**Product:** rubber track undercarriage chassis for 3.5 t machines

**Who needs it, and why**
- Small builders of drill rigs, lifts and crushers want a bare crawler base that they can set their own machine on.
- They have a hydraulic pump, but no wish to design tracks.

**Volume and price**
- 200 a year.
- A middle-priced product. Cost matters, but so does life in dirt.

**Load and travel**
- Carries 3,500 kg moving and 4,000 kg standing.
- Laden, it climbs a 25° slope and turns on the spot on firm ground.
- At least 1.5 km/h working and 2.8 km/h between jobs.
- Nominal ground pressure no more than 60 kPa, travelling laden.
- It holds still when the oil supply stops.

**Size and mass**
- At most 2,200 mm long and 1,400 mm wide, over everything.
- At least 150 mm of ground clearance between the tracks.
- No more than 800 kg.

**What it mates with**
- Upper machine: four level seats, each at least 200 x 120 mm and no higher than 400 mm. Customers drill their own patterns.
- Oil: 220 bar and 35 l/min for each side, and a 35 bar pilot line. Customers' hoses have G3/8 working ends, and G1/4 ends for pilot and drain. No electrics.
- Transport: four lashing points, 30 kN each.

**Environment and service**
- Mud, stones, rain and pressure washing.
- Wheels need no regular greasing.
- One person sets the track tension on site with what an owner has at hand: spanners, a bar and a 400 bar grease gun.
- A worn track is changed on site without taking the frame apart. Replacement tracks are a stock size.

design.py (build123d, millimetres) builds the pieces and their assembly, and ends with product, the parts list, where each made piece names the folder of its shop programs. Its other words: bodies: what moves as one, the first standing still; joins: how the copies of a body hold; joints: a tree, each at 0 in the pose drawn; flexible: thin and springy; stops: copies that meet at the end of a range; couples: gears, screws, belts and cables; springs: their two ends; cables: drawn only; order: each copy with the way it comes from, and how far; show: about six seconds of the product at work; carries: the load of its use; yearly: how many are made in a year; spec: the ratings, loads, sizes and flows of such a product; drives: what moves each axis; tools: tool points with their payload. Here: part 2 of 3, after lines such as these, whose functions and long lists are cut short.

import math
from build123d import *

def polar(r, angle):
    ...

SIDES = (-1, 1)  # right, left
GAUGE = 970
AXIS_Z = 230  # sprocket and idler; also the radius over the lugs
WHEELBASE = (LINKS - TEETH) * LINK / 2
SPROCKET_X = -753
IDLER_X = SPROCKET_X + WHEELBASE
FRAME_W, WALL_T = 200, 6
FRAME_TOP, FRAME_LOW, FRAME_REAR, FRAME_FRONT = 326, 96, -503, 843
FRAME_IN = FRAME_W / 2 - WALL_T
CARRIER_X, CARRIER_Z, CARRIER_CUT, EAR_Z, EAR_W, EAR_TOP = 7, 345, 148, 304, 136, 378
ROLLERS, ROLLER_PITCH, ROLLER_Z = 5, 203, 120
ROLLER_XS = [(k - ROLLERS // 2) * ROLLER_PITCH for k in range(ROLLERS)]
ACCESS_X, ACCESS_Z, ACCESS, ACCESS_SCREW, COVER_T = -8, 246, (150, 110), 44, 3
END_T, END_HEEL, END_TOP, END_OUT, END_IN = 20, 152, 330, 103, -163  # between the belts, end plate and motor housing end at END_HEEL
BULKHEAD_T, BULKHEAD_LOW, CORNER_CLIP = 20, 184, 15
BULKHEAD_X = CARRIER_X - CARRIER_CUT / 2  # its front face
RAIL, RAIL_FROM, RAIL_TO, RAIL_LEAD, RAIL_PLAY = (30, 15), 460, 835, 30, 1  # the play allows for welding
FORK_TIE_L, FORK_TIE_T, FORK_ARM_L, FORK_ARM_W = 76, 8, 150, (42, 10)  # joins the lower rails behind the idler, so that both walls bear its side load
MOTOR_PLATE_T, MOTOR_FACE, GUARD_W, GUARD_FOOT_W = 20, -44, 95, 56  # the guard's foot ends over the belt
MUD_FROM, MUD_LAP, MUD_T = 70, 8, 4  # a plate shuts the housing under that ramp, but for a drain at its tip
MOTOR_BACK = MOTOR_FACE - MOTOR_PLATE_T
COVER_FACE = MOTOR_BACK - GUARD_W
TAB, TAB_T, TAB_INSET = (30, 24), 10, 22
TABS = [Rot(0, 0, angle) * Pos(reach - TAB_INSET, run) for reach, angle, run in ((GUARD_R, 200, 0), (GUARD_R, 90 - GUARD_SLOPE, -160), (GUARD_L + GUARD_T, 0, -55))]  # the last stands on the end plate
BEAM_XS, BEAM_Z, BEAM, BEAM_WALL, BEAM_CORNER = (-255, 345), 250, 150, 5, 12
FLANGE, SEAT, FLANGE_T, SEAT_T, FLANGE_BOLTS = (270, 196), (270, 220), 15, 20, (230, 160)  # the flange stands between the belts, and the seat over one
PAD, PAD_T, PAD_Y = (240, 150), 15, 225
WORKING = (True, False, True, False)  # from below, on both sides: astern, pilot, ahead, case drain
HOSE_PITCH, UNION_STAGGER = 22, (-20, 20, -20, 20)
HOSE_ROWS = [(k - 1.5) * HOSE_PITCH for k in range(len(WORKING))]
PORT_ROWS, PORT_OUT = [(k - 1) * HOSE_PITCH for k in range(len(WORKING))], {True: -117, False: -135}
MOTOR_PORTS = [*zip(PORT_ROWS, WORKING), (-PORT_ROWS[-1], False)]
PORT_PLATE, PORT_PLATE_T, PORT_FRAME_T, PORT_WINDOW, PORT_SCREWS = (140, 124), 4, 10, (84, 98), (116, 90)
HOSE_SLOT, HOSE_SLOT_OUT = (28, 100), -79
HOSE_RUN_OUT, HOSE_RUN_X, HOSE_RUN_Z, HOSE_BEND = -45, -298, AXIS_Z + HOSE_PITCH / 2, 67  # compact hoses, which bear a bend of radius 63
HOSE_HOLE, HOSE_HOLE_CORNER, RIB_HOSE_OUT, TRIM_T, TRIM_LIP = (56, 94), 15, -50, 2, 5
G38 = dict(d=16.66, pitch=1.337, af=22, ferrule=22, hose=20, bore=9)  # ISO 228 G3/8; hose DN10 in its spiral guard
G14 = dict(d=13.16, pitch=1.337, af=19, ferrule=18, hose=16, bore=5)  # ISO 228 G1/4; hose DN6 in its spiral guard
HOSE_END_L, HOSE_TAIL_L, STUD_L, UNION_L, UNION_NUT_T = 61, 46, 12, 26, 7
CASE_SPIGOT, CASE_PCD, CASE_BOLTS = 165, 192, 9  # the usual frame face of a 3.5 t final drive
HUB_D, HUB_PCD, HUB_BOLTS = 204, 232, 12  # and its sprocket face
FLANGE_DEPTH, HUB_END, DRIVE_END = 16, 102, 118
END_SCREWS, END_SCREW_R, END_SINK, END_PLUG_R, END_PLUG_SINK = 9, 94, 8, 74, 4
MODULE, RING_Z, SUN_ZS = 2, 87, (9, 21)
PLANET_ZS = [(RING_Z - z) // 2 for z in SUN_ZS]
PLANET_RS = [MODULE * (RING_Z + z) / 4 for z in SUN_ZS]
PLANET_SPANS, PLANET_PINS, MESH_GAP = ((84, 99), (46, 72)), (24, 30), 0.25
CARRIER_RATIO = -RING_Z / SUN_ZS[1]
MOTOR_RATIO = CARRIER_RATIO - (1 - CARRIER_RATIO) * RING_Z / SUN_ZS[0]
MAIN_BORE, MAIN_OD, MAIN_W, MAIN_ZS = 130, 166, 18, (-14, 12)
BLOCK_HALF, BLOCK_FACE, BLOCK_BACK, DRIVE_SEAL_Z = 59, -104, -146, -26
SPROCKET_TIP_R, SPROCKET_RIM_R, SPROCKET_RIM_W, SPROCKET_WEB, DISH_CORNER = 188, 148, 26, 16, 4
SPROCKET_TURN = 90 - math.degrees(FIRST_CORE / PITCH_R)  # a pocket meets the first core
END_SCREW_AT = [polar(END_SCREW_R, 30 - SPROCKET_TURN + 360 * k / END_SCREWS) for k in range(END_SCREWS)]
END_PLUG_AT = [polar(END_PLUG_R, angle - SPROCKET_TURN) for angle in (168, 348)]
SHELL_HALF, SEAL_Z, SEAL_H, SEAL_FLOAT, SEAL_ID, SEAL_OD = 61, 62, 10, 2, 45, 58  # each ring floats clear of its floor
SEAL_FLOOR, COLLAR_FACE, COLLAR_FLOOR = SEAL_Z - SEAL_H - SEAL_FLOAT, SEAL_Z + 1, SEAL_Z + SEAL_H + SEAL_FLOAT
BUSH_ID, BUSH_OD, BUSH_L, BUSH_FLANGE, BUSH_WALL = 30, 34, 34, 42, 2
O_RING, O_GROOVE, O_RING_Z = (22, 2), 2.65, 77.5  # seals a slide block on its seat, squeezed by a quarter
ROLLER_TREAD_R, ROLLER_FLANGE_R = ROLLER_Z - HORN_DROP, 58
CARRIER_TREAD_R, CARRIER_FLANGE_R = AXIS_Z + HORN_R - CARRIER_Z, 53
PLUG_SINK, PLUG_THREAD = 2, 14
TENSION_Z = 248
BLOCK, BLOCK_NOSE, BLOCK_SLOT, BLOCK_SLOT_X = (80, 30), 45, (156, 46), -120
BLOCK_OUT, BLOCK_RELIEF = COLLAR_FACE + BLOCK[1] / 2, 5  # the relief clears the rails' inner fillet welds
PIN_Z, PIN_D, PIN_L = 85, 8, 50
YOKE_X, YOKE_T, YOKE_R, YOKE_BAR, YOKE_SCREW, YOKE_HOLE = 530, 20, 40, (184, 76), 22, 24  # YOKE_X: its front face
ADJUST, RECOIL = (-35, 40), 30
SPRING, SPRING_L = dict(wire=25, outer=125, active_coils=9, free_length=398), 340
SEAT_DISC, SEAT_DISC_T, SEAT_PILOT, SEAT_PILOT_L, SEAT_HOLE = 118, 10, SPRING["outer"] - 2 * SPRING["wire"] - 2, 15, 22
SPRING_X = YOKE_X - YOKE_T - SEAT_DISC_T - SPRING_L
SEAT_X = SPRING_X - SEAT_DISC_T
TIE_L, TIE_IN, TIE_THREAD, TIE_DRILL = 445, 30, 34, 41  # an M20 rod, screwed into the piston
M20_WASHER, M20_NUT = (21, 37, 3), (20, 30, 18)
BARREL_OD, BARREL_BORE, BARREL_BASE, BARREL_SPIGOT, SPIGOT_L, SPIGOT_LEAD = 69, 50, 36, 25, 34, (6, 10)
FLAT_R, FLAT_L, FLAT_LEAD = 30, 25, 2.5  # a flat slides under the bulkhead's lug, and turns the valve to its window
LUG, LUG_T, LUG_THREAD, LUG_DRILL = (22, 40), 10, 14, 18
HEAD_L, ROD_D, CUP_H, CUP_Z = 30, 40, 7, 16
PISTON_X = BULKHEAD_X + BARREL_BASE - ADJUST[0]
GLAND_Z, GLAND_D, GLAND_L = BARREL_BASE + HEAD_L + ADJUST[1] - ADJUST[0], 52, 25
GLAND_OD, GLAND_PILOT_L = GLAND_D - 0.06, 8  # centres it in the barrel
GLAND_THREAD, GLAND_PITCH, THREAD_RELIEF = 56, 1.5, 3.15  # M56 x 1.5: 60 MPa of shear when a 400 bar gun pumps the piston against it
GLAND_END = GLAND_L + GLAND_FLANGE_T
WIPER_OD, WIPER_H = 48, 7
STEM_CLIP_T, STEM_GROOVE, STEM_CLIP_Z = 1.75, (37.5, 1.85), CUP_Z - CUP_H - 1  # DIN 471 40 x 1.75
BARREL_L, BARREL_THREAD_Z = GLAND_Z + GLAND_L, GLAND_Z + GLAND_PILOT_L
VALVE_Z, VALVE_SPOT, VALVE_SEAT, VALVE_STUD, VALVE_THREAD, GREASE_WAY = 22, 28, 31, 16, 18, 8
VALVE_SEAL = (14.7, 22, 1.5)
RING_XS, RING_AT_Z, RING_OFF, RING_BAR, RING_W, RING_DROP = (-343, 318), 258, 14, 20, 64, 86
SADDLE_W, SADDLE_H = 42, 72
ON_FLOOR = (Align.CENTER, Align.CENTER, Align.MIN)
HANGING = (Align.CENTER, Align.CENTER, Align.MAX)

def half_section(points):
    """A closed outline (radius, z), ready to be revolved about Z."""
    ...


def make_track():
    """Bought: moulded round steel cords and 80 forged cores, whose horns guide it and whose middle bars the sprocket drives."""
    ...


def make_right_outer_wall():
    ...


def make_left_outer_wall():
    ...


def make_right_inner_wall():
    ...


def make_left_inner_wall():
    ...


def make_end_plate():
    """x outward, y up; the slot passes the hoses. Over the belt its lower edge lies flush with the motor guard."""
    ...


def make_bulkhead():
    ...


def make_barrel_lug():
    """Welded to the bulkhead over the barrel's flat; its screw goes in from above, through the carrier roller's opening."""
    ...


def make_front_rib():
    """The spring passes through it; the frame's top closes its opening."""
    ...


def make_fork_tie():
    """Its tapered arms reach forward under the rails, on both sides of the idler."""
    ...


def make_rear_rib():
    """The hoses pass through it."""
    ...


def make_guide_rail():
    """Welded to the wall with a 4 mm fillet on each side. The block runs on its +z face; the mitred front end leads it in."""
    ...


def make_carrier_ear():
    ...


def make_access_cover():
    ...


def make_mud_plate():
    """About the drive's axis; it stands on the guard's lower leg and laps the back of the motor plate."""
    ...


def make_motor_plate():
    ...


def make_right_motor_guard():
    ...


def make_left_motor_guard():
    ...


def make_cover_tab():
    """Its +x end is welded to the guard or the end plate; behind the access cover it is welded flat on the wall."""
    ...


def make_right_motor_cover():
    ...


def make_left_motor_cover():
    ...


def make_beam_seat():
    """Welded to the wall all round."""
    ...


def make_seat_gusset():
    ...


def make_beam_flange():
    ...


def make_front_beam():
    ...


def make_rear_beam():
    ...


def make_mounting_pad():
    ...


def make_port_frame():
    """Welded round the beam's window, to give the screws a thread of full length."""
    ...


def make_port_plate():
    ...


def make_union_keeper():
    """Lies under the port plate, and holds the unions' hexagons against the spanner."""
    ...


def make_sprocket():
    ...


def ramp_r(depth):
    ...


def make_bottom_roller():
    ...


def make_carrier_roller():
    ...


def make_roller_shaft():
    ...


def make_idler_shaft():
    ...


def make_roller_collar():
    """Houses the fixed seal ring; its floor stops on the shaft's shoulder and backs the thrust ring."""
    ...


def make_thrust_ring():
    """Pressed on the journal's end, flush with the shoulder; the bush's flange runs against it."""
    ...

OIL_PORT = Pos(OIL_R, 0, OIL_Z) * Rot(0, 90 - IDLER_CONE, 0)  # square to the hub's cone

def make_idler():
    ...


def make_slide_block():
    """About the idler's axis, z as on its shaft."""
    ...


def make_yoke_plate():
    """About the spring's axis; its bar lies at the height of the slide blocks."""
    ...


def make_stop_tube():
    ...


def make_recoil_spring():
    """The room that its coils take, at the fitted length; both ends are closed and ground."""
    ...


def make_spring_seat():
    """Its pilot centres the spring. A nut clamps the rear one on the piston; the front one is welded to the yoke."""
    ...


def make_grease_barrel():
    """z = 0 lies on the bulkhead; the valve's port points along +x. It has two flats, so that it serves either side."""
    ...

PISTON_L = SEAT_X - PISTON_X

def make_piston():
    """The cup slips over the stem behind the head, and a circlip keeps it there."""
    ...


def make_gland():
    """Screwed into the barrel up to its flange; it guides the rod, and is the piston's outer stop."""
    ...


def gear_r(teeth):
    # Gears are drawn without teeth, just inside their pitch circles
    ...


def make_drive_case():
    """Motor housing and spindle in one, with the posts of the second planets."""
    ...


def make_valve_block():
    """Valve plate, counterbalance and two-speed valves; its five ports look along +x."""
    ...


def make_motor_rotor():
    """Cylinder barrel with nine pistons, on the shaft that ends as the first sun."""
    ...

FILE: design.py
def make_swash_plate():
    with BuildPart() as plate:
        with Locations((0, 0, 4)):
            Cylinder(48, 40, align=HANGING)
        split(bisect_by=Plane(Pos(0, 0, -15) * Rot(19, 0, 0)), keep=Keep.TOP)
        Hole(13)
    return plate.part


def make_brake_pack():
    """Spring-applied discs round the barrel, and the piston that oil pressure lifts."""
    discs = [(r, z + step) for z in range(-84, -68, 4) for r, step in ((44, 0), (44, 2), (36.3, 2), (36.3, 4))]
    with BuildPart() as brake:
        revolve(half_section([(58, -66), (58, BLOCK_FACE), (40, BLOCK_FACE), (40, -84), *discs, (44, -68), (44, -66)]), Axis.Z)
    return brake.part


def make_motor_bearing():
    with BuildPart() as bearing:  # 6004
        Cylinder(21, 12, align=ON_FLOOR)
        Hole(10)
        with BuildSketch(Plane.XY, Plane.XY.offset(12)):
            Circle(18)
            Circle(13, mode=Mode.SUBTRACT)
        extrude(amount=1, both=True, mode=Mode.SUBTRACT)
    return bearing.part


def make_main_bearing_inner():
    """Inner ring of an angular contact bearing, with its balls."""
    with BuildPart() as ring:
        revolve(half_section([(MAIN_BORE / 2, 0), (73, 0), (73, 3), (69.5, 7), (69.5, MAIN_W), (MAIN_BORE / 2, MAIN_W)]), Axis.Z)
        with Locations((0, 0, MAIN_W / 2)):
            with PolarLocations((MAIN_BORE + MAIN_OD) / 4, 24):
                Sphere(4.8)
    return ring.part


def make_main_bearing_outer():
    with BuildPart() as ring:
        revolve(half_section([(78.9, 0), (MAIN_OD / 2, 0), (MAIN_OD / 2, MAIN_W), (75, MAIN_W), (75, 15), (78.9, 11.2)]), Axis.Z)
    return ring.part


def make_ring_nut():
    with BuildPart() as nut:
        with BuildSketch():
            Circle(74)
            Circle(MAIN_BORE / 2, mode=Mode.SUBTRACT)
            with PolarLocations(74, 6):
                Rectangle(6, 10, mode=Mode.SUBTRACT)
        extrude(amount=12)
    return nut.part


def make_drive_seal_ring():
    """One half of the drive's own face seal, with its lapped face on z = 0."""
    # The rubber ring behind the face is drawn in one with the iron ring, as it sits
    inside, outside = 71, MAIN_OD / 2
    with BuildPart() as ring:
        revolve(half_section([(inside, 0.4), (outside - 4, 0), (outside - 1.5, 0), (outside - 1.5, 2), (outside - 3.5, 2.5), (outside, 4.5), (outside, SEAL_H - 1.5), (outside - 1.5, SEAL_H), (outside - 4.5, SEAL_H),
                              (inside, SEAL_H - 2)]), Axis.Z)
    return ring.part


def make_drive_hub():
    """The turning housing, whose bore is the ring gear of both stages."""
    back, seat, ring = -SPROCKET_WEB / 2 - FLANGE_DEPTH, MAIN_OD / 2, MODULE * RING_Z / 2
    between = MAIN_ZS[0] + MAIN_W
    with BuildPart() as hub:
        revolve(half_section([(seat, back), (128, back), (128, -SPROCKET_WEB / 2), (HUB_D / 2 - 0.04, -SPROCKET_WEB / 2), (HUB_D / 2 - 0.04, 14), (HUB_D / 2 - 0.5, 16), (HUB_D / 2 - 0.5, HUB_END), (ring, HUB_END),
                              (ring, 34), (seat, 34), (seat, MAIN_ZS[1]), (77, MAIN_ZS[1]), (77, between), (seat, between)]), Axis.Z)
        with PolarLocations(HUB_PCD / 2, HUB_BOLTS):
            Hole(6)
        with Locations(*[(*at, HUB_END) for at in END_SCREW_AT]):
            Cylinder(4, 16, align=HANGING, mode=Mode.SUBTRACT)
    return hub.part


def make_drive_end_cover():
    with BuildPart() as cover:
        with Locations((0, 0, HUB_END)):
            Cylinder(HUB_D / 2 - 0.5, DRIVE_END - HUB_END, align=ON_FLOOR)
        chamfer(cover.edges().group_by(Axis.Z)[-1], 2.5)
        with Locations((0, 0, DRIVE_END)):
            with Locations(*END_SCREW_AT):
                CounterBoreHole(4.2, 6.8, END_SINK)
            with Locations(*END_PLUG_AT):
                CounterBoreHole(G14["d"] / 2, 10, END_PLUG_SINK)
    return cover.part


def make_drive_plug():
    """G1/4: gear oil fill and drain, and the motor's spare drain port."""
    with BuildPart() as plug:
        Cylinder(G14["d"] / 2, STUD_L - 2, align=HANGING)
        Cylinder(9, END_PLUG_SINK, align=ON_FLOOR)
        with BuildSketch(Plane.XY.offset(END_PLUG_SINK)):
            RegularPolygon(3, 6, major_radius=False)
        extrude(amount=-7, mode=Mode.SUBTRACT)
    return plug.part


def make_planet_carrier():
    """Carries the first planets; its stem is the second sun."""
    with BuildPart() as carrier:
        revolve(half_section([(9, PLANET_SPANS[1][0]), (gear_r(SUN_ZS[1]), PLANET_SPANS[1][0]), (gear_r(SUN_ZS[1]), 75), (66, 75), (66, 83.5), (9, 83.5)]), Axis.Z)
        with Locations((0, 0, 83.5)):
            with PolarLocations(PLANET_RS[0], 3):
                Cylinder(PLANET_PINS[0] / 2, 17, align=ON_FLOOR)
    return carrier.part


def planet(stage):
    """With the bore of its needle rollers."""
    with BuildPart() as gear:
        Cylinder(gear_r(PLANET_ZS[stage]), PLANET_SPANS[stage][1] - PLANET_SPANS[stage][0], align=ON_FLOOR)
        Hole(PLANET_PINS[stage] / 2 + 0.02)
        chamfer(gear.edges().filter_by(GeomType.CIRCLE), 1)
    return gear.part


def make_first_planet():
    return planet(0)


def make_second_planet():
    return planet(1)


# ---------------------------------------------------------------- other bought parts

def make_lashing_ring():
    """Its straight bar lies along x; the bow hangs toward -y."""
    half, bow = RING_W / 2, RING_DROP - RING_W / 2
    with BuildPart() as ring:
        with BuildLine() as path:
            FilletPolyline((half, -bow), (half, 0), (-half, 0), (-half, -bow), radius=RING_BAR / 2 + 1)
            ThreePointArc((-half, -bow), (0, -RING_DROP), (half, -bow))
        with BuildSketch(Plane.YZ):
            Circle(RING_BAR / 2)
        sweep(path=path.wire())
    return ring.part


def make_ring_saddle():
    """About the ring's bar; its feet stand on z = -RING_OFF."""
    with BuildPart() as saddle:
        with BuildSketch(Plane.YZ) as section:
            Polygon((-SADDLE_H / 2, -RING_OFF), (SADDLE_H / 2, -RING_OFF), (SADDLE_H / 2 - 4, -4), (22, -1), (17, 22), (-17, 22), (-22, -1), (4 - SADDLE_H / 2, -4), align=None)
            fillet(section.vertices().group_by(Axis.Y)[-1], 15)
            Circle(RING_BAR / 2 + 0.3, mode=Mode.SUBTRACT)
        extrude(amount=SADDLE_W / 2 - 1, both=True)
    return saddle.part


def make_bush():
    """The underside of its flange lies on z = 0."""
    bore, seat, end = BUSH_ID / 2, BUSH_OD / 2, BUSH_WALL - BUSH_L
    with BuildPart() as bush:
        revolve(half_section([(bore, end), (seat - 0.4, end), (seat, end + 1), (seat, 0), (BUSH_FLANGE / 2, 0), (BUSH_FLANGE / 2, BUSH_WALL), (bore + 1, BUSH_WALL), (bore, BUSH_WALL - 1)]), Axis.Z)
    return bush.part


def make_seal_ring():
    """One half of a floating seal, with its lapped face on z = 0; only its toric touches the housing, on the ramp."""
    # The toric is drawn in one with the iron ring, as it sits: rolled down the ramp and squeezed by a quarter
    inside, rim = SEAL_ID / 2, SEAL_OD / 2
    toric = [(ramp_r(z - (SEAL_Z - SHELL_HALF)), z) for z in (SEAL_H - 3.8, SEAL_H - 1)]
    with BuildPart() as ring:
        revolve(half_section([(inside, 0.4), (rim - 2.5, 0), (rim, 0), (rim, 2), (rim - 2, 2.5), (rim - 2, 3.5), (rim + 0.5, 4.5), *toric, (rim - 0.5, SEAL_H), (inside + 3, SEAL_H), (inside, SEAL_H - 1)]), Axis.Z)
    return ring.part


def make_o_ring():
    with BuildPart() as ring:
        Torus(sum(O_RING) / 2, O_RING[1] / 2)
    return ring.part


def make_piston_cup():
    """The heel lies on z = 0; the lips open to +z, toward the grease."""
    r, w = ROD_D / 2, (BARREL_BORE - ROD_D) / 2
    outline = [(0.5, 0.55), (0.3, 1), (0.12, 1), (0, 0.82), (0.05, 0.4), (0.02, 0.06), (0.07, 0), (0.93, 0), (0.98, 0.06), (0.95, 0.4), (1, 0.82), (0.88, 1), (0.7, 1)]
    with BuildPart() as cup:
        revolve(half_section([(r + a * w, b * CUP_H) for a, b in outline]), Axis.Z)
    return cup.part


def make_wiper():
    """Its lip points to +z, out of the gland; lip and rim are drawn as bought, into what they press on."""
    r, seat = ROD_D / 2, WIPER_OD / 2 + 0.15
    with BuildPart() as wiper:
        revolve(half_section([(r + 0.5, 0), (seat - 0.4, 0), (seat, 0.4), (seat, 4), (r + 2.5, 4), (r + 0.8, WIPER_H), (r - 0.3, WIPER_H), (r - 0.3, WIPER_H - 1), (r + 0.5, 4)]), Axis.Z)
    return wiper.part


def make_edge_trim():
    """A rubber channel, bent round the edge of a hose window."""
    grown = lambda by: (HOSE_HOLE[0] + 2 * by, HOSE_HOLE[1] + 2 * by, HOSE_HOLE_CORNER + by)
    with BuildPart() as trim:
        with BuildSketch():
            RectangleRounded(*grown(TRIM_LIP))
            RectangleRounded(*grown(-TRIM_T), mode=Mode.SUBTRACT)
        extrude(amount=WALL_T / 2 + TRIM_T, both=True)
        with BuildSketch():
            RectangleRounded(*grown(2 * TRIM_LIP))
            RectangleRounded(*grown(0), mode=Mode.SUBTRACT)
        extrude(amount=WALL_T / 2, both=True, mode=Mode.SUBTRACT)
    return trim.part


def make_tie_rod():
    with BuildPart() as rod:
        Cylinder(10, TIE_L, align=HANGING)
        chamfer(rod.edges().filter_by(GeomType.CIRCLE), 0.6)
    return rod.part


def make_stem_circlip():
    inner = STEM_GROOVE[0] / 2
    with BuildPart() as clip:
        with BuildSketch():
            with Locations((0, 0.8)):
                Circle(inner + 3.6)
            with Locations((-3.6, -21.3), (3.6, -21.3)):
                Circle(2.8)
                Circle(1.25, mode=Mode.SUBTRACT)
            Circle(inner, mode=Mode.SUBTRACT)
            Rectangle(2, 4 * inner, align=(Align.CENTER, Align.MAX), mode=Mode.SUBTRACT)
        extrude(amount=-STEM_CLIP_T)
    return clip.part


def make_spring_pin():
    with BuildPart() as pin:
        Cylinder(PIN_D / 2, PIN_L)
        chamfer(pin.edges().filter_by(GeomType.CIRCLE), 0.75)
        Hole(PIN_D / 2 - 1.5)
        Box(1, PIN_D, PIN_L, align=(Align.CENTER, Align.MIN, Align.CENTER), mode=Mode.SUBTRACT)
    return pin.part


def make_oil_plug():
    with BuildPart() as plug:
        Cylinder(5, 8, align=HANGING)
        chamfer(plug.edges().filter_by(GeomType.CIRCLE), 0.6)
        with BuildSketch():
            RegularPolygon(2.5, 6, major_radius=False)
        extrude(amount=-4, mode=Mode.SUBTRACT)
    return plug.part


def hexagon(af, height):
    """A hexagon with chamfered corners, standing on z = 0."""
    corner = af / math.sqrt(3)
    drop = (corner - af / 2) * 0.8
    with BuildPart(mode=Mode.PRIVATE) as head:
        with BuildSketch():
            RegularPolygon(af / 2, 6, major_radius=False)
        extrude(amount=height)
        revolve(half_section([(0, 0), (af / 2 - 0.1, 0), (corner + 0.1, drop), (corner + 0.1, height - drop), (af / 2 - 0.1, height), (0, height)]), Axis.Z, mode=Mode.INTERSECT)
    return head.part


def make_grease_valve():
    """Ball valve M14 x 1.5 with a DIN 71412 nipple; slackening it lets the grease out."""
    with BuildPart() as valve:
        add(hexagon(22, 22))
        revolve(half_section([(0, -VALVE_STUD), (6.3, -VALVE_STUD), (7, 0.7 - VALVE_STUD), (7, 22), (3, 22), (2.5, 26), (3.25, 28), (3.25, 29), (1.6, 32), (0, 32)]), Axis.Z)
        with Locations((0, 0, 26)):
            Cylinder(1.5, 26 + VALVE_STUD, align=HANGING, mode=Mode.SUBTRACT)
    return valve.part


def hose_end(size, stud, length, swivel):
    """Male stud and crimped ferrule, in one piece or with a swivel nut between them; the stud's shoulder lies on z = 0."""
    neck = 28 if swivel else 12
    with BuildPart() as end:
        add(hexagon(size["af"], 8))
        if swivel:
            with Locations((0, 0, 10)):
                add(hexagon(size["af"], 15))
        revolve(half_section([(0, -stud), (size["d"] / 2 - 1, -stud), (size["d"] / 2, 1 - stud), (size["d"] / 2, neck), (size["ferrule"] / 2, neck + 1), (size["ferrule"] / 2, length), (0, length)]), Axis.Z)
        Hole(size["bore"] / 2)
    return end.part


def nut(d, af, height):
    with BuildPart() as body:
        add(hexagon(af, height))
        Hole(d / 2)
    return body.part


def hex_bolt(d, length, af, head):
    with BuildPart() as bolt:
        Cylinder(d / 2, length, align=HANGING)
        chamfer(bolt.edges().group_by(Axis.Z)[0], 0.6)
        add(hexagon(af, head))
    return bolt.part


def cap_screw(d, length, head, key):
    with BuildPart() as screw:
        Cylinder(d / 2, length, align=HANGING)
        Cylinder(head / 2, d, align=ON_FLOOR)
        chamfer(screw.edges().group_by(Axis.Z)[0] + screw.edges().group_by(Axis.Z)[-1], 0.6)
        with BuildSketch(Plane.XY.offset(d)):
            RegularPolygon(key / 2, 6, major_radius=False)
        extrude(amount=-0.55 * d, mode=Mode.SUBTRACT)
    return screw.part


def washer(bore, outside, thickness):
    with BuildPart() as ring:
        Cylinder(outside / 2, thickness, align=ON_FLOOR)
        Hole(bore / 2)
    return ring.part


M14_WASHER, M16_WASHER = (15, 28, 2.5), (17, 30, 3)


# ---------------------------------------------------------------- places

def point(side, x, out, z):
    return [x, side * (GAUGE / 2 + out), z]


def across(side, x, z, out=0):
    """z points outward, x forward."""
    return Plane(point(side, x, out, z), (1, 0, 0), (0, side, 0)).location


def upright(side, x, z, out):
    """A plate along the frame, by its middle plane: x forward, y up."""
    return Pos(*point(side, x, out, z)) * Rot(90, 0, 0)


def crosswise(side, x, z=0, out=0):
    """A plate across the frame, by its middle plane: x outward, y up."""
    return Plane(point(side, x, out, z), (0, side, 0), (side, 0, 0)).location


def along(side, x, z=TENSION_Z, out=0):
    """z points forward, x outward."""
    return Plane(point(side, x, out, z), (0, side, 0), (1, 0, 0)).location


def facing(place, side):
    """The point of place, with z turned toward side * y."""
    return Pos(place.position) * Rot(-90 * side, 0, 0)


ENDS = (Location(), Rot(180, 0, 0))  # the outer and the inner end of a shaft
FLIP = ENDS[1]
UP = lambda z: Pos(0, 0, z)
BOTTOM_AXLES = [across(s, x, ROLLER_Z) for s in SIDES for x in ROLLER_XS]
CARRIER_AXLES = [across(s, CARRIER_X, CARRIER_Z) for s in SIDES]
ROLLER_AXLES = BOTTOM_AXLES + CARRIER_AXLES
IDLER_AXLES = [across(s, IDLER_X, AXIS_Z) for s in SIDES]
AXLES = ROLLER_AXLES + IDLER_AXLES
DRIVES = [across(s, SPROCKET_X, AXIS_Z) for s in SIDES]
HUBS = [drive * Rot(0, 0, -s * SPROCKET_TURN) for s, drive in zip(SIDES, DRIVES)]
THIRDS = [Rot(0, 0, 120 * k) for k in range(3)]
PLANETS = [[drive * third * Pos(r, 0, span[0]) for drive in DRIVES for third in THIRDS] for r, span in zip(PLANET_RS, PLANET_SPANS)]
FLANGE_FACE = -FRAME_W / 2 - SEAT_T - FLANGE_T
BEAM_BOLTS = [across(s, x + a * FLANGE_BOLTS[0] / 2, BEAM_Z + b * FLANGE_BOLTS[1] / 2, FLANGE_FACE) * FLIP for s in SIDES for x in BEAM_XS for a in SIDES for b in SIDES]
PORT_FACE = BEAM_XS[0] + BEAM / 2 + PORT_FRAME_T + PORT_PLATE_T  # between keeper and port plate
PORT_PLATES = [Plane((PORT_FACE, s * PAD_Y, BEAM_Z), (0, 1, 0), (1, 0, 0)).location for s in SIDES]
BARREL_LUGS = [Pos(*point(s, BULKHEAD_X + LUG[0] / 2, 0, TENSION_Z + FLAT_R)) for s in SIDES]
RAIL_OFF = (BLOCK[0] + RAIL[1]) / 2 + RAIL_PLAY
RINGS = [across(s, x, RING_AT_Z, FRAME_W / 2 + RING_OFF) * Rot(0, 0, 90 + 90 * s) for s in SIDES for x in RING_XS]


def motor_ports(working):
    return [along(s, SPROCKET_X + BLOCK_HALF, AXIS_Z + z, PORT_OUT[w]) for s in SIDES for z, w in zip(PORT_ROWS, WORKING) if w == working]


def unions(working):
    return [plate * Pos(y, z) for plate in PORT_PLATES for y, z, w in zip(UNION_STAGGER, HOSE_ROWS, WORKING) if w == working]


if __name__ == "__main__":
    track, sprocket, idler = make_track(), make_sprocket(), make_idler()
    end_plate, bulkhead, rear_rib, front_rib, rail, ear = make_end_plate(), make_bulkhead(), make_rear_rib(), make_front_rib(), make_guide_rail(), make_carrier_ear()
    motor_plate, tab, access_cover, access_screw = make_motor_plate(), make_cover_tab(), make_access_cover(), hex_bolt(8, 20, 13, 5.3)
    fork_tie, lug, mud_plate, keeper = make_fork_tie(), make_barrel_lug(), make_mud_plate(), make_union_keeper()
    seat, gusset, flange, pad, port_frame, port_plate = make_beam_seat(), make_seat_gusset(), make_beam_flange(), make_mounting_pad(), make_port_frame(), make_port_plate()
    roller, carrier, shaft, collar, bush, seal, plug = make_bottom_roller(), make_carrier_roller(), make_roller_shaft(), make_roller_collar(), make_bush(), make_seal_ring(), make_oil_plug()
    idler_shaft, thrust_ring, block, pin, o_ring = make_idler_shaft(), make_thrust_ring(), make_slide_block(), make_spring_pin(), make_o_ring()
    yoke, stop_tube, spring, spring_seat = make_yoke_plate(), make_stop_tube(), make_recoil_spring(), make_spring_seat()
    barrel, piston, cup, gland, valve = make_grease_barrel(), make_piston(), make_piston_cup(), make_gland(), make_grease_valve()
    stem_clip, wiper, valve_seal, trim, long_screw, end_plug = make_stem_circlip(), make_wiper(), washer(*VALVE_SEAL), make_edge_trim(), cap_screw(8, 20, 13, 6), make_drive_plug()
    case, valve_block, rotor, swash, brake, motor_bearing = make_drive_case(), make_valve_block(), make_motor_rotor(), make_swash_plate(), make_brake_pack(), make_motor_bearing()
    inner_ring, outer_ring, ring_nut, drive_seal = make_main_bearing_inner(), make_main_bearing_outer(), make_ring_nut(), make_drive_seal_ring()
    hub, end_cover, planet_carrier, first_planet, second_planet = make_drive_hub(), make_drive_end_cover(), make_planet_carrier(), make_first_planet(), make_second_planet()
    ring, saddle = make_lashing_ring(), make_ring_saddle()
    big_end, small_end = hose_end(G38, STUD_L, HOSE_END_L, True), hose_end(G14, STUD_L, HOSE_END_L, True)
    big_union, small_union = hose_end(G38, UNION_L, HOSE_TAIL_L, False), hose_end(G14, UNION_L, HOSE_TAIL_L, False)
    big_nut, small_nut = nut(G38["d"], G38["af"], UNION_NUT_T), nut(G14["d"], G14["af"], UNION_NUT_T)
    axle_bolt, axle_washer, beam_bolt, beam_washer = hex_bolt(14, 35, 21, 8.8), washer(*M14_WASHER), hex_bolt(16, 35, 24, 10), washer(*M16_WASHER)
    cover_screw, port_screw, sprocket_screw, drive_screw, yoke_screw = cap_screw(8, 12, 13, 6), cap_screw(8, 16, 13, 6), cap_screw(12, 30, 18, 10), cap_screw(12, 35, 18, 10), cap_screw(12, 40, 18, 10)
    tie_rod, tie_washer, tie_nut, lock_nut = make_tie_rod(), washer(*M20_WASHER), nut(*M20_NUT), nut(20, 30, 10)
    main_bearings = (UP(MAIN_ZS[0]), UP(MAIN_ZS[1] + MAIN_W) * FLIP)

    assembly = Compound(children=[
        Pos(*point(-1, 0, FRAME_W / 2, 0)) * make_right_outer_wall(),  # Right outer wall-1
        Pos(*point(-1, 0, -FRAME_W / 2, 0)) * make_right_inner_wall(),  # Right inner wall-1
        Pos(*point(1, 0, FRAME_W / 2, 0)) * make_left_outer_wall(),  # Left outer wall-1
        Pos(*point(1, 0, -FRAME_W / 2, 0)) * make_left_inner_wall(),  # Left inner wall-1
        *[crosswise(s, FRAME_REAR - END_T / 2) * end_plate for s in SIDES],  # End plate
        *[crosswise(s, BULKHEAD_X - BULKHEAD_T / 2) * bulkhead for s in SIDES],  # Bulkhead
        *[crosswise(s, RING_XS[0]) * rear_rib for s in SIDES],  # Rear rib
        *[crosswise(s, RING_XS[1]) * front_rib for s in SIDES],  # Front rib
        *[at * trim for s in SIDES for at in (crosswise(s, RING_XS[0], HOSE_RUN_Z, RIB_HOSE_OUT), upright(s, HOSE_RUN_X, HOSE_RUN_Z, -FRAME_IN - WALL_T / 2))],  # Edge trim
        *[Pos(*point(s, RAIL_FROM, way * (FRAME_IN - RAIL[0] / 2), AXIS_Z)) * end * UP(-RAIL_OFF) * rail for s in SIDES for way in (1, -1) for end in ENDS],  # Guide rail
        *[Pos(*point(s, RAIL_FROM, 0, AXIS_Z - RAIL_OFF - (RAIL[1] + FORK_TIE_T) / 2)) * fork_tie for s in SIDES],  # Fork tie
        *[at * UP(LUG_T / 2) * lug for at in BARREL_LUGS],  # Barrel lug
        *[upright(s, CARRIER_X, EAR_Z, way * (FRAME_IN + WALL_T / 2)) * ear for s in SIDES for way in (1, -1)],  # Carrier ear
        *[upright(s, SPROCKET_X, AXIS_Z, MOTOR_FACE - MOTOR_PLATE_T / 2) * motor_plate for s in SIDES],  # Motor plate
        upright(-1, SPROCKET_X, AXIS_Z, MOTOR_BACK - GUARD_W / 2) * make_right_motor_guard(),  # Right motor guard-1
        upright(1, SPROCKET_X, AXIS_Z, MOTOR_BACK - GUARD_W / 2) * make_left_motor_guard(),  # Left motor guard-1
        *[upright(s, SPROCKET_X, AXIS_Z, MOTOR_BACK - MUD_T / 2) * mud_plate for s in SIDES],  # Mud plate
        *[upright(s, SPROCKET_X, AXIS_Z, COVER_FACE + TAB_T / 2) * at * tab for s in SIDES for at in TABS],  # Cover tab
        *[upright(s, ACCESS_X, ACCESS_Z + way * ACCESS_SCREW, FRAME_IN - TAB_T / 2) * tab for s in SIDES for way in SIDES],  # Cover tab
        upright(-1, SPROCKET_X, AXIS_Z, COVER_FACE) * make_right_motor_cover(),  # Right motor cover-1
        upright(1, SPROCKET_X, AXIS_Z, COVER_FACE) * make_left_motor_cover(),  # Left motor cover-1
        *[upright(s, ACCESS_X, ACCESS_Z, (FRAME_W + COVER_T) / 2) * access_cover for s in SIDES],  # Access cover
        *[upright(s, x, BEAM_Z, -(FRAME_W + SEAT_T) / 2) * seat for s in SIDES for x in BEAM_XS],  # Beam seat
        *[crosswise(s, x + way * BEAM / 2, FRAME_TOP, -FRAME_W / 2) * gusset for s in SIDES for x in BEAM_XS for way in SIDES],  # Seat gusset
        *[at * saddle for at in RINGS],  # Ring saddle
        *[at * ring for at in RINGS],  # Lashing ring
        Pos(BEAM_XS[0], 0, BEAM_Z) * make_rear_beam(),  # Rear beam-1
        Pos(BEAM_XS[1], 0, BEAM_Z) * make_front_beam(),  # Front beam-1
        *[upright(s, x, BEAM_Z, FLANGE_FACE + FLANGE_T / 2) * flange for s in SIDES for x in BEAM_XS],  # Beam flange
        *[Pos(x, s * PAD_Y, BEAM_Z + (BEAM + PAD_T) / 2) * pad for s in SIDES for x in BEAM_XS],  # Mounting pad
        *[at * beam_washer for at in BEAM_BOLTS],  # Beam washer
        *[at * UP(M16_WASHER[2]) * beam_bolt for at in BEAM_BOLTS],  # Beam bolt
        *[at * UP(-PORT_PLATE_T - PORT_FRAME_T / 2) * port_frame for at in PORT_PLATES],  # Port frame
        *[at * UP(-PORT_PLATE_T / 2) * keeper for at in PORT_PLATES],  # Union keeper
        *[at * UP(PORT_PLATE_T / 2) * port_plate for at in PORT_PLATES],  # Port plate
        *[facing(upright(s, SPROCKET_X, AXIS_Z, COVER_FACE - COVER_T) * at, -s) * cover_screw for s in SIDES for at in TABS],  # Cover screw
        *[at * Pos(a * PORT_SCREWS[0] / 2, b * PORT_SCREWS[1] / 2, PORT_PLATE_T) * port_screw for at in PORT_PLATES for a in SIDES for b in SIDES],  # Port screw
        *[across(s, ACCESS_X, ACCESS_Z + way * ACCESS_SCREW, FRAME_W / 2 + COVER_T) * access_screw for s in SIDES for way in SIDES],  # Access screw
        *[at * roller for at in BOTTOM_AXLES],  # Bottom roller
        *[at * carrier for at in CARRIER_AXLES],  # Carrier roller
        *[at * idler for at in IDLER_AXLES],  # Idler
        *[at * shaft for at in ROLLER_AXLES],  # Roller shaft
        *[at * end * collar for at in ROLLER_AXLES for end in ENDS],  # Roller collar
        *[at * end * UP(SEAL_FLOOR) * bush for at in AXLES for end in ENDS],  # Bush
        *[at * end * UP(SEAL_Z) * half * seal for at in AXLES for end in ENDS for half in ENDS],  # Seal ring
        *[at * Rot(0, 90, 0) * UP(ROLLER_FLANGE_R - PLUG_SINK) * plug for at in BOTTOM_AXLES],  # Oil plug
        *[at * Rot(0, 90, 0) * UP(CARRIER_FLANGE_R - PLUG_SINK) * plug for at in CARRIER_AXLES],  # Oil plug
        *[at * OIL_PORT * UP(-PLUG_SINK) * plug for at in IDLER_AXLES],  # Oil plug
        *[at * end * UP(FRAME_W / 2) * axle_washer for at in ROLLER_AXLES for end in ENDS],  # Axle washer
        *[at * end * UP(FRAME_W / 2 + M14_WASHER[2]) * axle_bolt for at in ROLLER_AXLES for end in ENDS],  # Axle bolt
        *[at * idler_shaft for at in IDLER_AXLES],  # Idler shaft
        *[at * end * thrust_ring for at in AXLES for end in ENDS],  # Thrust ring
        *[at * end * UP(O_RING_Z) * o_ring for at in IDLER_AXLES for end in ENDS],  # Shaft O-ring
        *[at * end * block for at in IDLER_AXLES for end in ENDS],  # Slide block
        *[at * end * UP(PIN_Z) * Rot(90, 0, 0) * Rot(0, 0, 90) * pin for at in IDLER_AXLES for end in ENDS],  # Spring pin
        *[crosswise(s, YOKE_X - YOKE_T / 2, TENSION_Z) * yoke for s in SIDES],  # Yoke plate
        *[along(s, SPRING_X + SEAT_PILOT_L + RECOIL) * stop_tube for s in SIDES],  # Stop tube
        *[along(s, YOKE_X - YOKE_T, AXIS_Z + b * YOKE_SCREW, a * BLOCK_OUT) * FLIP * yoke_screw for s in SIDES for a in SIDES for b in SIDES],  # Yoke screw
        *[along(s, SPRING_X) * spring for s in SIDES],  # Recoil spring
        *[at * spring_seat for s in SIDES for at in (along(s, SEAT_X), along(s, YOKE_X - YOKE_T) * FLIP)],  # Spring seat
        *[along(s, SEAT_X - TIE_IN + TIE_L) * tie_rod for s in SIDES],  # Tie rod
        *[along(s, x) * tie_washer for s in SIDES for x in (SPRING_X + SEAT_PILOT_L, YOKE_X)],  # Tie washer
        *[along(s, x + M20_WASHER[2]) * tie_nut for s in SIDES for x in (SPRING_X + SEAT_PILOT_L, YOKE_X)],  # Tie nut
        *[along(s, YOKE_X + M20_WASHER[2] + M20_NUT[2]) * lock_nut for s in SIDES],  # Lock nut
        *[along(s, BULKHEAD_X) * barrel for s in SIDES],  # Grease barrel
        *[along(s, PISTON_X) * piston for s in SIDES],  # Piston
        *[along(s, PISTON_X + CUP_Z) * FLIP * cup for s in SIDES],  # Piston cup
        *[along(s, PISTON_X + STEM_CLIP_Z) * stem_clip for s in SIDES],  # Stem circlip
        *[along(s, BULKHEAD_X + GLAND_Z) * gland for s in SIDES],  # Gland

        *[along(s, BULKHEAD_X + GLAND_Z + GLAND_END - WIPER_H) * wiper for s in SIDES],  # Wiper
        *[across(s, BULKHEAD_X + VALVE_Z, TENSION_Z, VALVE_SEAT) * valve_seal for s in SIDES],  # Bonded seal
        *[across(s, BULKHEAD_X + VALVE_Z, TENSION_Z, VALVE_SEAT + VALVE_SEAL[2]) * valve for s in SIDES],  # Grease valve
        *[at * UP(LUG_T) * long_screw for at in BARREL_LUGS],  # Barrel screw
        *[at * case for at in DRIVES],  # Drive case
        *[at * valve_block for at in DRIVES],  # Valve block
        *[at * swash for at in DRIVES],  # Swash plate
        *[at * brake for at in DRIVES],  # Brake pack
        *[at * rotor for at in DRIVES],  # Motor rotor
        *[at * UP(z) * motor_bearing for at in DRIVES for z in (BLOCK_FACE - 13, 4)],  # Motor bearing
        *[at * place * inner_ring for at in DRIVES for place in main_bearings],  # Main bearing inner ring
        *[at * place * outer_ring for at in DRIVES for place in main_bearings],  # Main bearing outer ring
        *[at * UP(MAIN_ZS[1] + MAIN_W) * ring_nut for at in DRIVES],  # Ring nut
        *[at * UP(DRIVE_SEAL_Z) * drive_seal for at in DRIVES],  # Hub seal ring
        *[at * UP(DRIVE_SEAL_Z) * FLIP * drive_seal for at in DRIVES],  # Case seal ring
        *[at * planet_carrier for at in DRIVES],  # Planet carrier
        *[at * first_planet for at in PLANETS[0]],  # First planet
        *[at * second_planet for at in PLANETS[1]],  # Second planet
        *[at * hub for at in HUBS],  # Drive hub
        *[at * end_cover for at in HUBS],  # Drive end cover
        *[at * Pos(*spot, DRIVE_END - END_SINK) * long_screw for at in HUBS for spot in END_SCREW_AT],  # End cover screw
        *[at * Pos(*spot, DRIVE_END - END_PLUG_SINK) * end_plug for at in HUBS for spot in END_PLUG_AT],  # Drive oil plug
        *[along(s, SPROCKET_X + BLOCK_HALF, AXIS_Z - PORT_ROWS[-1], PORT_OUT[False]) * end_plug for s in SIDES],  # Drain plug
        *[at * Rot(0, 0, 180 + 360 * k / CASE_BOLTS) * Pos(CASE_PCD / 2, 0, MOTOR_BACK) * FLIP * drive_screw for at in DRIVES for k in range(CASE_BOLTS)],  # Drive screw
        *[at * sprocket for at in HUBS],  # Sprocket
        *[at * Rot(0, 0, 360 * k / HUB_BOLTS) * Pos(HUB_PCD / 2, 0, SPROCKET_WEB / 2) * sprocket_screw for at in HUBS for k in range(HUB_BOLTS)],  # Sprocket screw
        *[at * big_end for at in motor_ports(True)],  # Working hose end
        *[at * small_end for at in motor_ports(False)],  # Pilot hose end
        *[at * FLIP * big_union for at in unions(True)],  # Working union
        *[at * FLIP * small_union for at in unions(False)],  # Pilot union
        *[at * UP(PORT_PLATE_T) * big_nut for at in unions(True)],  # Working union nut
        *[at * UP(PORT_PLATE_T) * small_nut for at in unions(False)],  # Pilot union nut
        *[Pos(*point(s, SPROCKET_X + WHEELBASE / 2, 0, AXIS_Z)) * track for s in SIDES],  # Track
    ])


# ---------------------------------------------------------------- product

BLACK = "#17171a gloss paint"
DRIVE = "hydraulic travel drive for 3.5 t: two-speed piston motor 24/14 cm3, 220 bar, with brake and planetary reducer 1:54"
LASHING = "weld-on lashing ring 3 t, grade 80"
HANDS = ("right", "left")
X_WAY, Y_WAY = [1, 0, 0], [0, 1, 0]


def made(folder, material="structural steel S355", finish=BLACK):
    return {"folder": folder, "material": material, "finish": finish}


def drive_part(grams, finish="steel", threads=()):
    return {"bought": DRIVE, "material": "steel", "finish": finish, "grams": grams, **({"threads": list(threads)} if threads else {})}


def thread(male, d, pitch, start, end):
    return {"male": male, "d": d, "pitch": pitch, "from": list(start), "to": list(end)}


def bolt_circle(pcd, count, first, start, end):
    return [thread(False, 12, 1.75, (*at, start), (*at, end)) for at in (polar(pcd / 2, first + 360 * k / count) for k in range(count))]


def fitting(name, size, length, grams):
    return {"bought": name, "material": "zinc steel", "finish": "zinc steel", "grams": grams, "threads": [thread(True, size["d"], size["pitch"], (0, 0, 0), (0, 0, -length))]}


def fitting_nut(name, size, grams):
    return {"bought": name, "material": "zinc steel", "finish": "zinc steel", "grams": grams, "threads": [thread(False, size["d"], size["pitch"], (0, 0, 0), (0, 0, UNION_NUT_T))]}


def copies(name, group, each=1, first=0):
    """The copies of a piece that belong to one side, roller or end."""
    return [f"{name}-{first + group * each + k + 1}" for k in range(each)]


def put(names, way=None, travel=None):
    return {"put": names, **({"from": way, "travel": travel} if way else {})}


def hinge(name, on, moves, at, axis=Y_WAY, **more):
    return {"name": name, "type": "hinge", "on": on, "moves": moves, "at": list(at), "axis": axis, **more}


def wheel_parts(k):
    """Of axle k: the shell, its bushes, its turning seal rings, the fixed ones, and the oil plug."""
    shell = f"Bottom roller-{k + 1}" if k < len(BOTTOM_AXLES) else f"Carrier roller-{k + 1 - len(BOTTOM_AXLES)}" if k < len(ROLLER_AXLES) else f"Idler-{k + 1 - len(ROLLER_AXLES)}"
    seals = copies("Seal ring", k, 4)
    return shell, copies("Bush", k, 2), seals[1::2], seals[::2], f"Oil plug-{k + 1}"


def wheel_steps(k, side, shaft, collars, o_rings=()):
    """Builds a sealed wheel on its shaft; collars close its ends."""
    shell, bushes, turning, fixed, plug = wheel_parts(k)
    ways = ([0, side, 0], [0, -side, 0])
    steps = [put([shell])]
    for way, bush, seal in zip(ways, bushes, turning):
        steps += [put([bush], way, 60), put([seal], way, 30)]
    steps.append(put([shaft], ways[0], 200))
    steps += [put([ring], way, 60) for rings in (copies("Thrust ring", k, 2), o_rings) for ring, way in zip(rings, ways)]
    for way, collar, seal in zip(ways, collars, fixed):
        steps += [{"group": f"sealed {collar}", "steps": [put([collar]), put([seal], [-v for v in way], 30)]}, put([f"@sealed {collar}"], way, 60)]
    filler = (AXLES[k] * (OIL_PORT if o_rings else Rot(0, 90, 0))).z_axis.direction
    return [*steps, put([plug], [round(v, 4) for v in filler], 25)]


def hose(side, row):
    """Fed singly from the beam's window, along the frame and through the end plate; its one joint lies in the open motor housing."""
    run, high, tail = HOSE_RUN_Z + HOSE_ROWS[row], BEAM_Z + HOSE_ROWS[row], PORT_FACE - HOSE_TAIL_L
    inward, y = [0, -side, 0], side * PAD_Y + UNION_STAGGER[row]
    way = [(point(side, SPROCKET_X + BLOCK_HALF + HOSE_END_L, PORT_OUT[WORKING[row]], run), X_WAY), (point(side, FRAME_REAR - END_T / 2, HOSE_SLOT_OUT, run), X_WAY),
           (point(side, HOSE_RUN_X - HOSE_BEND, HOSE_RUN_OUT, run), X_WAY), (point(side, HOSE_RUN_X, HOSE_RUN_OUT - HOSE_BEND, run), inward),
           ([HOSE_RUN_X, y + side * (tail - HOSE_RUN_X), (run + high) / 2], inward), ([tail, y, high], X_WAY)]
    return {"d": (G38 if WORKING[row] else G14)["hose"], "finish": "black rubber", "through": [["frame", at, direction] for at, direction in way]}


bodies, joints, joins, couples, stops, springs, drives, order = {"frame": []}, [], [], [], [], [], [], []
for i, (side, hand) in enumerate(zip(SIDES, HANDS)):
    one = lambda name: f"{name}-{i + 1}"
    outward, inward, back = [0, side, 0], [0, -side, 0], [-1, 0, 0]
    walls = outer, inner = f"{hand.title()} outer wall-1", f"{hand.title()} inner wall-1"
    housing = f"{hand.title()} motor guard-1"
    rails, ears, tabs, seats, gussets = copies("Guide rail", i, 4), copies("Carrier ear", i, 2), copies("Cover tab", i, 3), copies("Beam seat", i, 2), copies("Seat gusset", i, 4)
    saddles, rings, webs = copies("Ring saddle", i, 2), copies("Lashing ring", i, 2), [one("Bulkhead"), one("Rear rib"), one("Front rib")]
    wall_tabs, trims, (piston_seat, yoke_seat) = copies("Cover tab", i, 2, 6), copies("Edge trim", i, 2), copies("Spring seat", i, 2)

    # The side frame is MAG welded in a jig that holds its walls 0.5 wider than the shafts, whose bolts draw them in; it is drawn as bolted
    welds = [(outer, inner), *[(wall, plate) for wall in walls for plate in (one("End plate"), *webs)], *zip(rails, (outer, outer, inner, inner)), *zip(ears, walls),
             (one("Motor plate"), one("End plate")), (housing, one("Motor plate")), (housing, one("End plate")), *zip(tabs, (housing, housing, one("End plate"))),
             *[(seat, inner) for seat in seats], *[(gusset, other) for k, gusset in enumerate(gussets) for other in (seats[k // 2], inner)], *[(saddle, outer) for saddle in saddles],
             *[(one("Fork tie"), other) for other in (*walls, *rails[::2])], (one("Barrel lug"), one("Bulkhead")), *[(one("Mud plate"), other) for other in (one("Motor plate"), housing, one("End plate"))],
             *[(tab, outer) for tab in wall_tabs], (one("Stop tube"), yoke_seat), (yoke_seat, one("Yoke plate")), (one("Port frame"), "Rear beam-1"),
             *[(copies(name, i, 2)[k], beam) for name in ("Beam flange", "Mounting pad") for k, beam in enumerate(("Rear beam-1", "Front beam-1"))]]
    joins += [[a, b, "weld"] for a, b in welds]
    weldment = [put([inner]), put(rails[2:], outward, 40), put([*webs, one("Fork tie")], [0, 0, -1], 260), put([one("Barrel lug")], X_WAY, 30),
                {"group": f"{hand} outer half", "steps": [put([outer]), put(rails[:2] + wall_tabs, inward, 40)]}, put([f"@{hand} outer half"], outward, 100),
                put([one("End plate")], back, 40), put([one("Motor plate")], back, 40), put([housing], inward, 120), put([one("Mud plate")], inward, 120), put(tabs, inward, 40),
                put(ears, [0, 0, 1], 60), put(seats, inward, 40), put(gussets, [0, 0, 1], 60), *[put([saddle, ring], outward, 60) for saddle, ring in zip(saddles, rings)]]
    trimming = [{"put": trims[:1], "path": [[-15, 0, 0], [0, 0, -260]]}, put(trims[1:], inward, 40)]
    for k, ring in enumerate(rings):
        name = f"{hand} {('rear', 'front')[k]} ring"
        bodies[name] = [ring]
        joints.append(hinge(name, "frame", name, RINGS[2 * i + k].position, X_WAY, slack=True))

    # Travel drive and sprocket
    drive_at, sprocket_joint = point(side, SPROCKET_X, 0, AXIS_Z), f"{hand} sprocket"
    turning = [one("Drive hub"), one("Drive end cover"), *copies("Main bearing outer ring", i, 2), one("Hub seal ring"), *copies("End cover screw", i, END_SCREWS), *copies("Drive oil plug", i, 2)]
    fixed = [one("Drive case"), one("Valve block"), one("Drain plug"), one("Swash plate"), one("Brake pack"), one("Ring nut"), *copies("Motor bearing", i, 2), *copies("Main bearing inner ring", i, 2), one("Case seal ring")]
    gears = [one("Motor rotor"), one("Planet carrier"), *copies("First planet", i, 3), *copies("Second planet", i, 3)]
    bodies[sprocket_joint] = [*turning, one("Sprocket"), *copies("Sprocket screw", i, HUB_BOLTS)]
    bodies[f"{hand} rotor"], bodies[f"{hand} planet carrier"] = gears[:1], gears[1:2]
    joints += [hinge(name, "frame", name, drive_at) for name in (sprocket_joint, f"{hand} rotor", f"{hand} planet carrier")]
    # Inside the bought drive the swash plate tilts on two balls for the second speed, and rubber rings hold the seal rings
    joins += [[one("Swash plate"), one("Drive case"), "press"], [one("Case seal ring"), one("Drive case"), "press"], [one("Hub seal ring"), one("Drive hub"), "press"]]
    for stage, (word, on, ring_turns, sun, sun_turns) in enumerate((("first", f"{hand} planet carrier", 1 - CARRIER_RATIO, "rotor", MOTOR_RATIO), ("second", "frame", 1, "planet carrier", CARRIER_RATIO))):
        planet_turns = ring_turns * RING_Z / PLANET_ZS[stage]
        for k in range(3):
            name, gear = f"{hand} {word} planet {k + 1}", gears[2 + 3 * stage + k]
            bodies[name] = [gear]
            joints.append(hinge(name, on, name, PLANETS[stage][3 * i + k].position))
            couples.append({"follows": name, "drive": sprocket_joint, "ratio": planet_turns, "between": [gear, one("Drive hub")], "unit": True})
        couples.append({"follows": f"{hand} {sun}", "drive": name, "ratio": sun_turns / planet_turns, "between": [gears[stage], gear], "unit": True})
    # 24 cm3 at 220 bar through 1:53.9 gives 4050 N m at 90 %; 35 l/min gives 27 rpm, or 46 in high range
    drives.append({"joint": sprocket_joint, "by": [one("Drive case"), one("Motor rotor")], "rated": 3300, "peak": 4050, "speed": 275, "brake": True})

    # Tensioner: grease moves the whole spring pack, and a shock moves the yoke against the spring
    adjuster, yoke_body, idler_k = f"{hand} adjuster", f"{hand} yoke", len(ROLLER_AXLES) + i
    blocks, o_rings, pins, coil = copies("Slide block", i, 2), copies("Shaft O-ring", i, 2), copies("Spring pin", i, 2), one("Recoil spring")
    (seat_washer, yoke_washer), (seat_nut, yoke_nut) = copies("Tie washer", i, 2), copies("Tie nut", i, 2)
    bodies[adjuster] = [*[one(name) for name in ("Piston", "Piston cup", "Stem circlip", "Tie rod", "Lock nut")], piston_seat, seat_washer, yoke_washer, seat_nut, yoke_nut]
    bodies[yoke_body] = [one("Yoke plate"), yoke_seat, one("Stop tube"), coil, one("Idler shaft"), *blocks, *copies("Thrust ring", idler_k, 2), *o_rings, *pins, *copies("Yoke screw", i, 4),
                         *wheel_parts(idler_k)[3]]
    # What holds the adjuster is the grease that the valve's ball shuts in
    joints += [{"name": f"{hand} tension", "type": "slide", "on": "frame", "moves": adjuster, "at": point(side, PISTON_X, 0, TENSION_Z), "axis": X_WAY, "range": list(ADJUST), "holds_by": "load"},
               {"name": f"{hand} recoil", "type": "slide", "on": adjuster, "moves": yoke_body, "at": point(side, YOKE_X, 0, TENSION_Z), "axis": X_WAY, "range": [-RECOIL, 0]}]
    stops += [{"joint": f"{hand} tension", "at": ADJUST[0], "between": [one("Piston"), one("Grease barrel")]}, {"joint": f"{hand} tension", "at": ADJUST[1], "between": [one("Piston"), one("Gland")]},
              {"joint": f"{hand} recoil", "at": -RECOIL, "between": [one("Stop tube"), piston_seat]}, {"joint": f"{hand} recoil", "at": 0, "between": [one("Yoke plate"), yoke_washer]}]
    springs.append({"copy": coil, "from": [adjuster, point(side, SPRING_X, 0, TENSION_Z)], "to": [yoke_body, point(side, SPRING_X + SPRING_L, 0, TENSION_Z)]})
    joins += [[one("Wiper"), one("Gland"), "press"], *[[pin, part, "press"] for pin, block in zip(pins, blocks) for part in (block, one("Idler shaft"))]]
    # The spring goes on at its free length, and a press closes it until the nuts are on
    tensioner = [put([one("Piston")]), put([one("Piston cup")], back, 30), put([one("Stem circlip")], back, 20), put([one("Grease barrel")], back, 200),
                 {"group": f"{hand} gland", "steps": [put([one("Gland")]), put([one("Wiper")], X_WAY, 20)]}, put([f"@{hand} gland"], X_WAY, 130),
                 put([one("Tie rod")], X_WAY, 50), *[put([part], X_WAY, TIE_L) for part in (piston_seat, seat_washer, seat_nut, coil)],
                 {"group": f"welded {hand} yoke", "steps": [put([one("Yoke plate")]), put([yoke_seat], back, 40), put([one("Stop tube")], back, 40)]}, put([f"@welded {hand} yoke"], X_WAY, 380),
                 *[put([part], X_WAY, 50) for part in (yoke_washer, yoke_nut, one("Lock nut"))],
                 {"group": f"{hand} idler unit", "steps": [*wheel_steps(idler_k, side, one("Idler shaft"), blocks, o_rings), put(pins, [0, 0, 1], 80)]}, put([f"@{hand} idler unit"], X_WAY, 80),
                 put(copies("Yoke screw", i, 4), back, 50)]

    # Rollers and idler turn with the track
    fitted = []
    for k in [*range(ROLLERS * i, ROLLERS * (i + 1)), len(BOTTOM_AXLES) + i, idler_k]:
        shell, bushes, turning_seals, fixed_seals, plug = wheel_parts(k)
        name = f"{hand} " + (f"roller {k % ROLLERS + 1}" if k < len(BOTTOM_AXLES) else "idler" if k == idler_k else "carrier")
        collars, shaft_copy = (blocks, one("Idler shaft")) if k == idler_k else (copies("Roller collar", k, 2), f"Roller shaft-{k + 1}")
        bodies[name] = [shell, *bushes, *turning_seals, plug]
        joints.append(hinge(name, yoke_body if k == idler_k else "frame", name, AXLES[k].position))
        couples.append({"follows": name, "drive": sprocket_joint, "between": [shell, one("Sprocket")], "belt": one("Track")})
        # The bushes are 0.05 to 0.1 larger as bought, and each seal ring is held by its squeezed rubber ring; both are drawn as they sit
        joins += [[part, shell, "press"] for part in bushes + turning_seals] + [[seal, collar, "press"] for seal, collar in zip(fixed_seals, collars)]
        joins += [[ring, shaft_copy, "press"] for ring in copies("Thrust ring", k, 2)]
        if k != idler_k:
            joins += [[collar, shaft_copy, "press"] for collar in collars]
            fitted += [{"group": f"{name} unit", "steps": wheel_steps(k, side, shaft_copy, collars)}, put([f"@{name} unit"], [0, 0, -1 if k < len(BOTTOM_AXLES) else 1], 120),
                       *[put([part], way, 50) for parts in (copies("Axle washer", k, 2), copies("Axle bolt", k, 2)) for part, way in zip(parts, (outward, inward))]]

    order.append({"group": f"{hand} side", "steps": [
        *weldment, *trimming, {"group": f"{hand} tensioner", "steps": tensioner}, put([f"@{hand} tensioner"], X_WAY, 980), put([one("Barrel screw")], [0, 0, 1], 80),
        put([one("Bonded seal")], outward, 100), put([one("Grease valve")], outward, 100), *fitted,
        put(fixed + turning + gears, outward, 200), put(copies("Drive screw", i, CASE_BOLTS), inward, 120), put([one("Sprocket")], outward, 150), put(copies("Sprocket screw", i, HUB_BOLTS), outward, 130),
        put(copies("Working hose end", i, 2), X_WAY, 20), put(copies("Pilot hose end", i, 2), X_WAY, 20)]})

for k, (beam, more) in enumerate((("Rear beam-1", [put(copies("Port frame", 0, 2), X_WAY, 40)]), ("Front beam-1", []))):
    order.append({"group": f"welded {beam}", "steps": [put([beam]), *[put([f"Beam flange-{2 * i + k + 1}"], [0, side, 0], 40) for i, side in enumerate(SIDES)],
                                                       put([f"Mounting pad-{k + 1}", f"Mounting pad-{k + 3}"], [0, 0, 1], 40), *more]})
order += [put(["@right side"]), put(["@welded Rear beam-1", "@welded Front beam-1"], Y_WAY, 60), put(copies("Beam washer", 0, 8), Y_WAY, 20), put(copies("Beam bolt", 0, 8), Y_WAY, 36),
          put(["@left side"], Y_WAY, 60), put(copies("Beam washer", 1, 8), [0, -1, 0], 20), put(copies("Beam bolt", 1, 8), [0, -1, 0], 36)]
# A track is limp: it is hooked over the sprocket and levered over the idler while the adjuster is right in. Here it is one stiff loop, put on from the side
for i, (side, hand) in enumerate(zip(SIDES, HANDS)):
    # The unions stand in the window on their hoses, and both plates go on over their studs
    order += [put(copies("Working union", i, 2) + copies("Pilot union", i, 2), X_WAY, 80), put([f"Union keeper-{i + 1}"], X_WAY, 60), put([f"Port plate-{i + 1}"], X_WAY, 60),
              put(copies("Working union nut", i, 2) + copies("Pilot union nut", i, 2), X_WAY, 40), put(copies("Port screw", i, 4), X_WAY, 30), put([f"Track-{i + 1}"], [0, side, 0], 300),
              put([f"{hand.title()} motor cover-1"], [0, -side, 0], 50), put(copies("Cover screw", i, 3), [0, -side, 0], 30),
              put([f"Access cover-{i + 1}"], [0, side, 0], 30), put(copies("Access screw", i, 2), [0, side, 0], 30)]

product = {
    "name": "Rubber track undercarriage, 3.5 t",
    "yearly": 200,
    "pieces": {
        **{name: made(name.lower().replace(" ", "_")) for name in (
            "Right outer wall", "Right inner wall", "Left outer wall", "Left inner wall", "End plate", "Bulkhead", "Rear rib", "Front rib", "Guide rail", "Carrier ear", "Motor plate", "Right motor guard", "Left motor guard",
            "Cover tab", "Right motor cover", "Left motor cover", "Access cover", "Beam seat", "Seat gusset", "Rear beam", "Front beam", "Beam flange", "Mounting pad", "Port frame", "Port plate", "Yoke plate",
            "Stop tube", "Spring seat", "Slide block", "Fork tie", "Barrel lug", "Mud plate", "Union keeper")},
        "Sprocket": made("sprocket", "alloy steel 42CrMo4"),
        "Idler": made("idler", "alloy steel 42CrMo4"),
        "Bottom roller": made("bottom_roller", "steel C45"),
        "Carrier roller": made("carrier_roller", "steel C45"),
        "Roller shaft": made("roller_shaft", "alloy steel 42CrMo4", "steel"),
        "Idler shaft": made("idler_shaft", "alloy steel 42CrMo4", "steel"),
        "Roller collar": made("roller_collar", "steel C45"),
        "Thrust ring": made("thrust_ring", "steel C45", "steel"),
        "Recoil spring": made("recoil_spring", "spring steel"),
        "Grease barrel": {**made("grease_barrel", "steel C45"), "threads": [thread(False, GLAND_THREAD, GLAND_PITCH, (0, 0, BARREL_L), (0, 0, BARREL_THREAD_Z))]},
        "Piston": {**made("piston", "steel C45", "chrome"), "threads": [thread(False, 20, 2.5, (0, 0, PISTON_L), (0, 0, PISTON_L - TIE_THREAD))]},
        "Gland": {**made("gland", "phosphor bronze", "bronze"), "threads": [thread(True, GLAND_THREAD, GLAND_PITCH, (0, 0, GLAND_PILOT_L), (0, 0, GLAND_L - THREAD_RELIEF))]},
        "Track": {"bought": "rubber track 250 x 52.5 x 80, steel cord and forged cores", "material": "rubber NR", "finish": "#4b4b4e rubber", "grams": 95000},  # 48 kg of cores, 4 of cord, 43 of rubber
        "Drive case": drive_part(10300, BLACK, bolt_circle(CASE_PCD, CASE_BOLTS, 180, MOTOR_FACE, MOTOR_FACE + FLANGE_DEPTH) + [thread(True, MAIN_BORE, 2, (0, 0, 45), (0, 0, MAIN_ZS[1] + MAIN_W - 3))]),
        "Valve block": drive_part(4000, BLACK, [thread(False, size["d"], size["pitch"], (BLOCK_HALF, y, PORT_OUT[working]), (BLOCK_HALF - STUD_L - 3, y, PORT_OUT[working]))
                                                for y, working in MOTOR_PORTS for size in [G38 if working else G14]]),
        "Drive hub": drive_part(10600, BLACK, bolt_circle(HUB_PCD, HUB_BOLTS, 0, -SPROCKET_WEB / 2, -SPROCKET_WEB / 2 - FLANGE_DEPTH)
                                + [thread(False, 8, 1.25, (*at, HUB_END), (*at, HUB_END - 16)) for at in END_SCREW_AT]),
        "Drive end cover": drive_part(3600, BLACK, [thread(False, G14["d"], G14["pitch"], (*at, DRIVE_END - END_PLUG_SINK), (*at, HUB_END)) for at in END_PLUG_AT]),
        "End cover screw": drive_part(13, BLACK, [thread(True, 8, 1.25, (0, 0, 0), (0, 0, -20))]),
        **{name: drive_part(16, BLACK, [thread(True, G14["d"], G14["pitch"], (0, 0, 0), (0, 0, 2 - STUD_L))]) for name in ("Drive oil plug", "Drain plug")},
        "Ring nut": drive_part(350, threads=[thread(False, MAIN_BORE, 2, (0, 0, 0), (0, 0, 12))]),
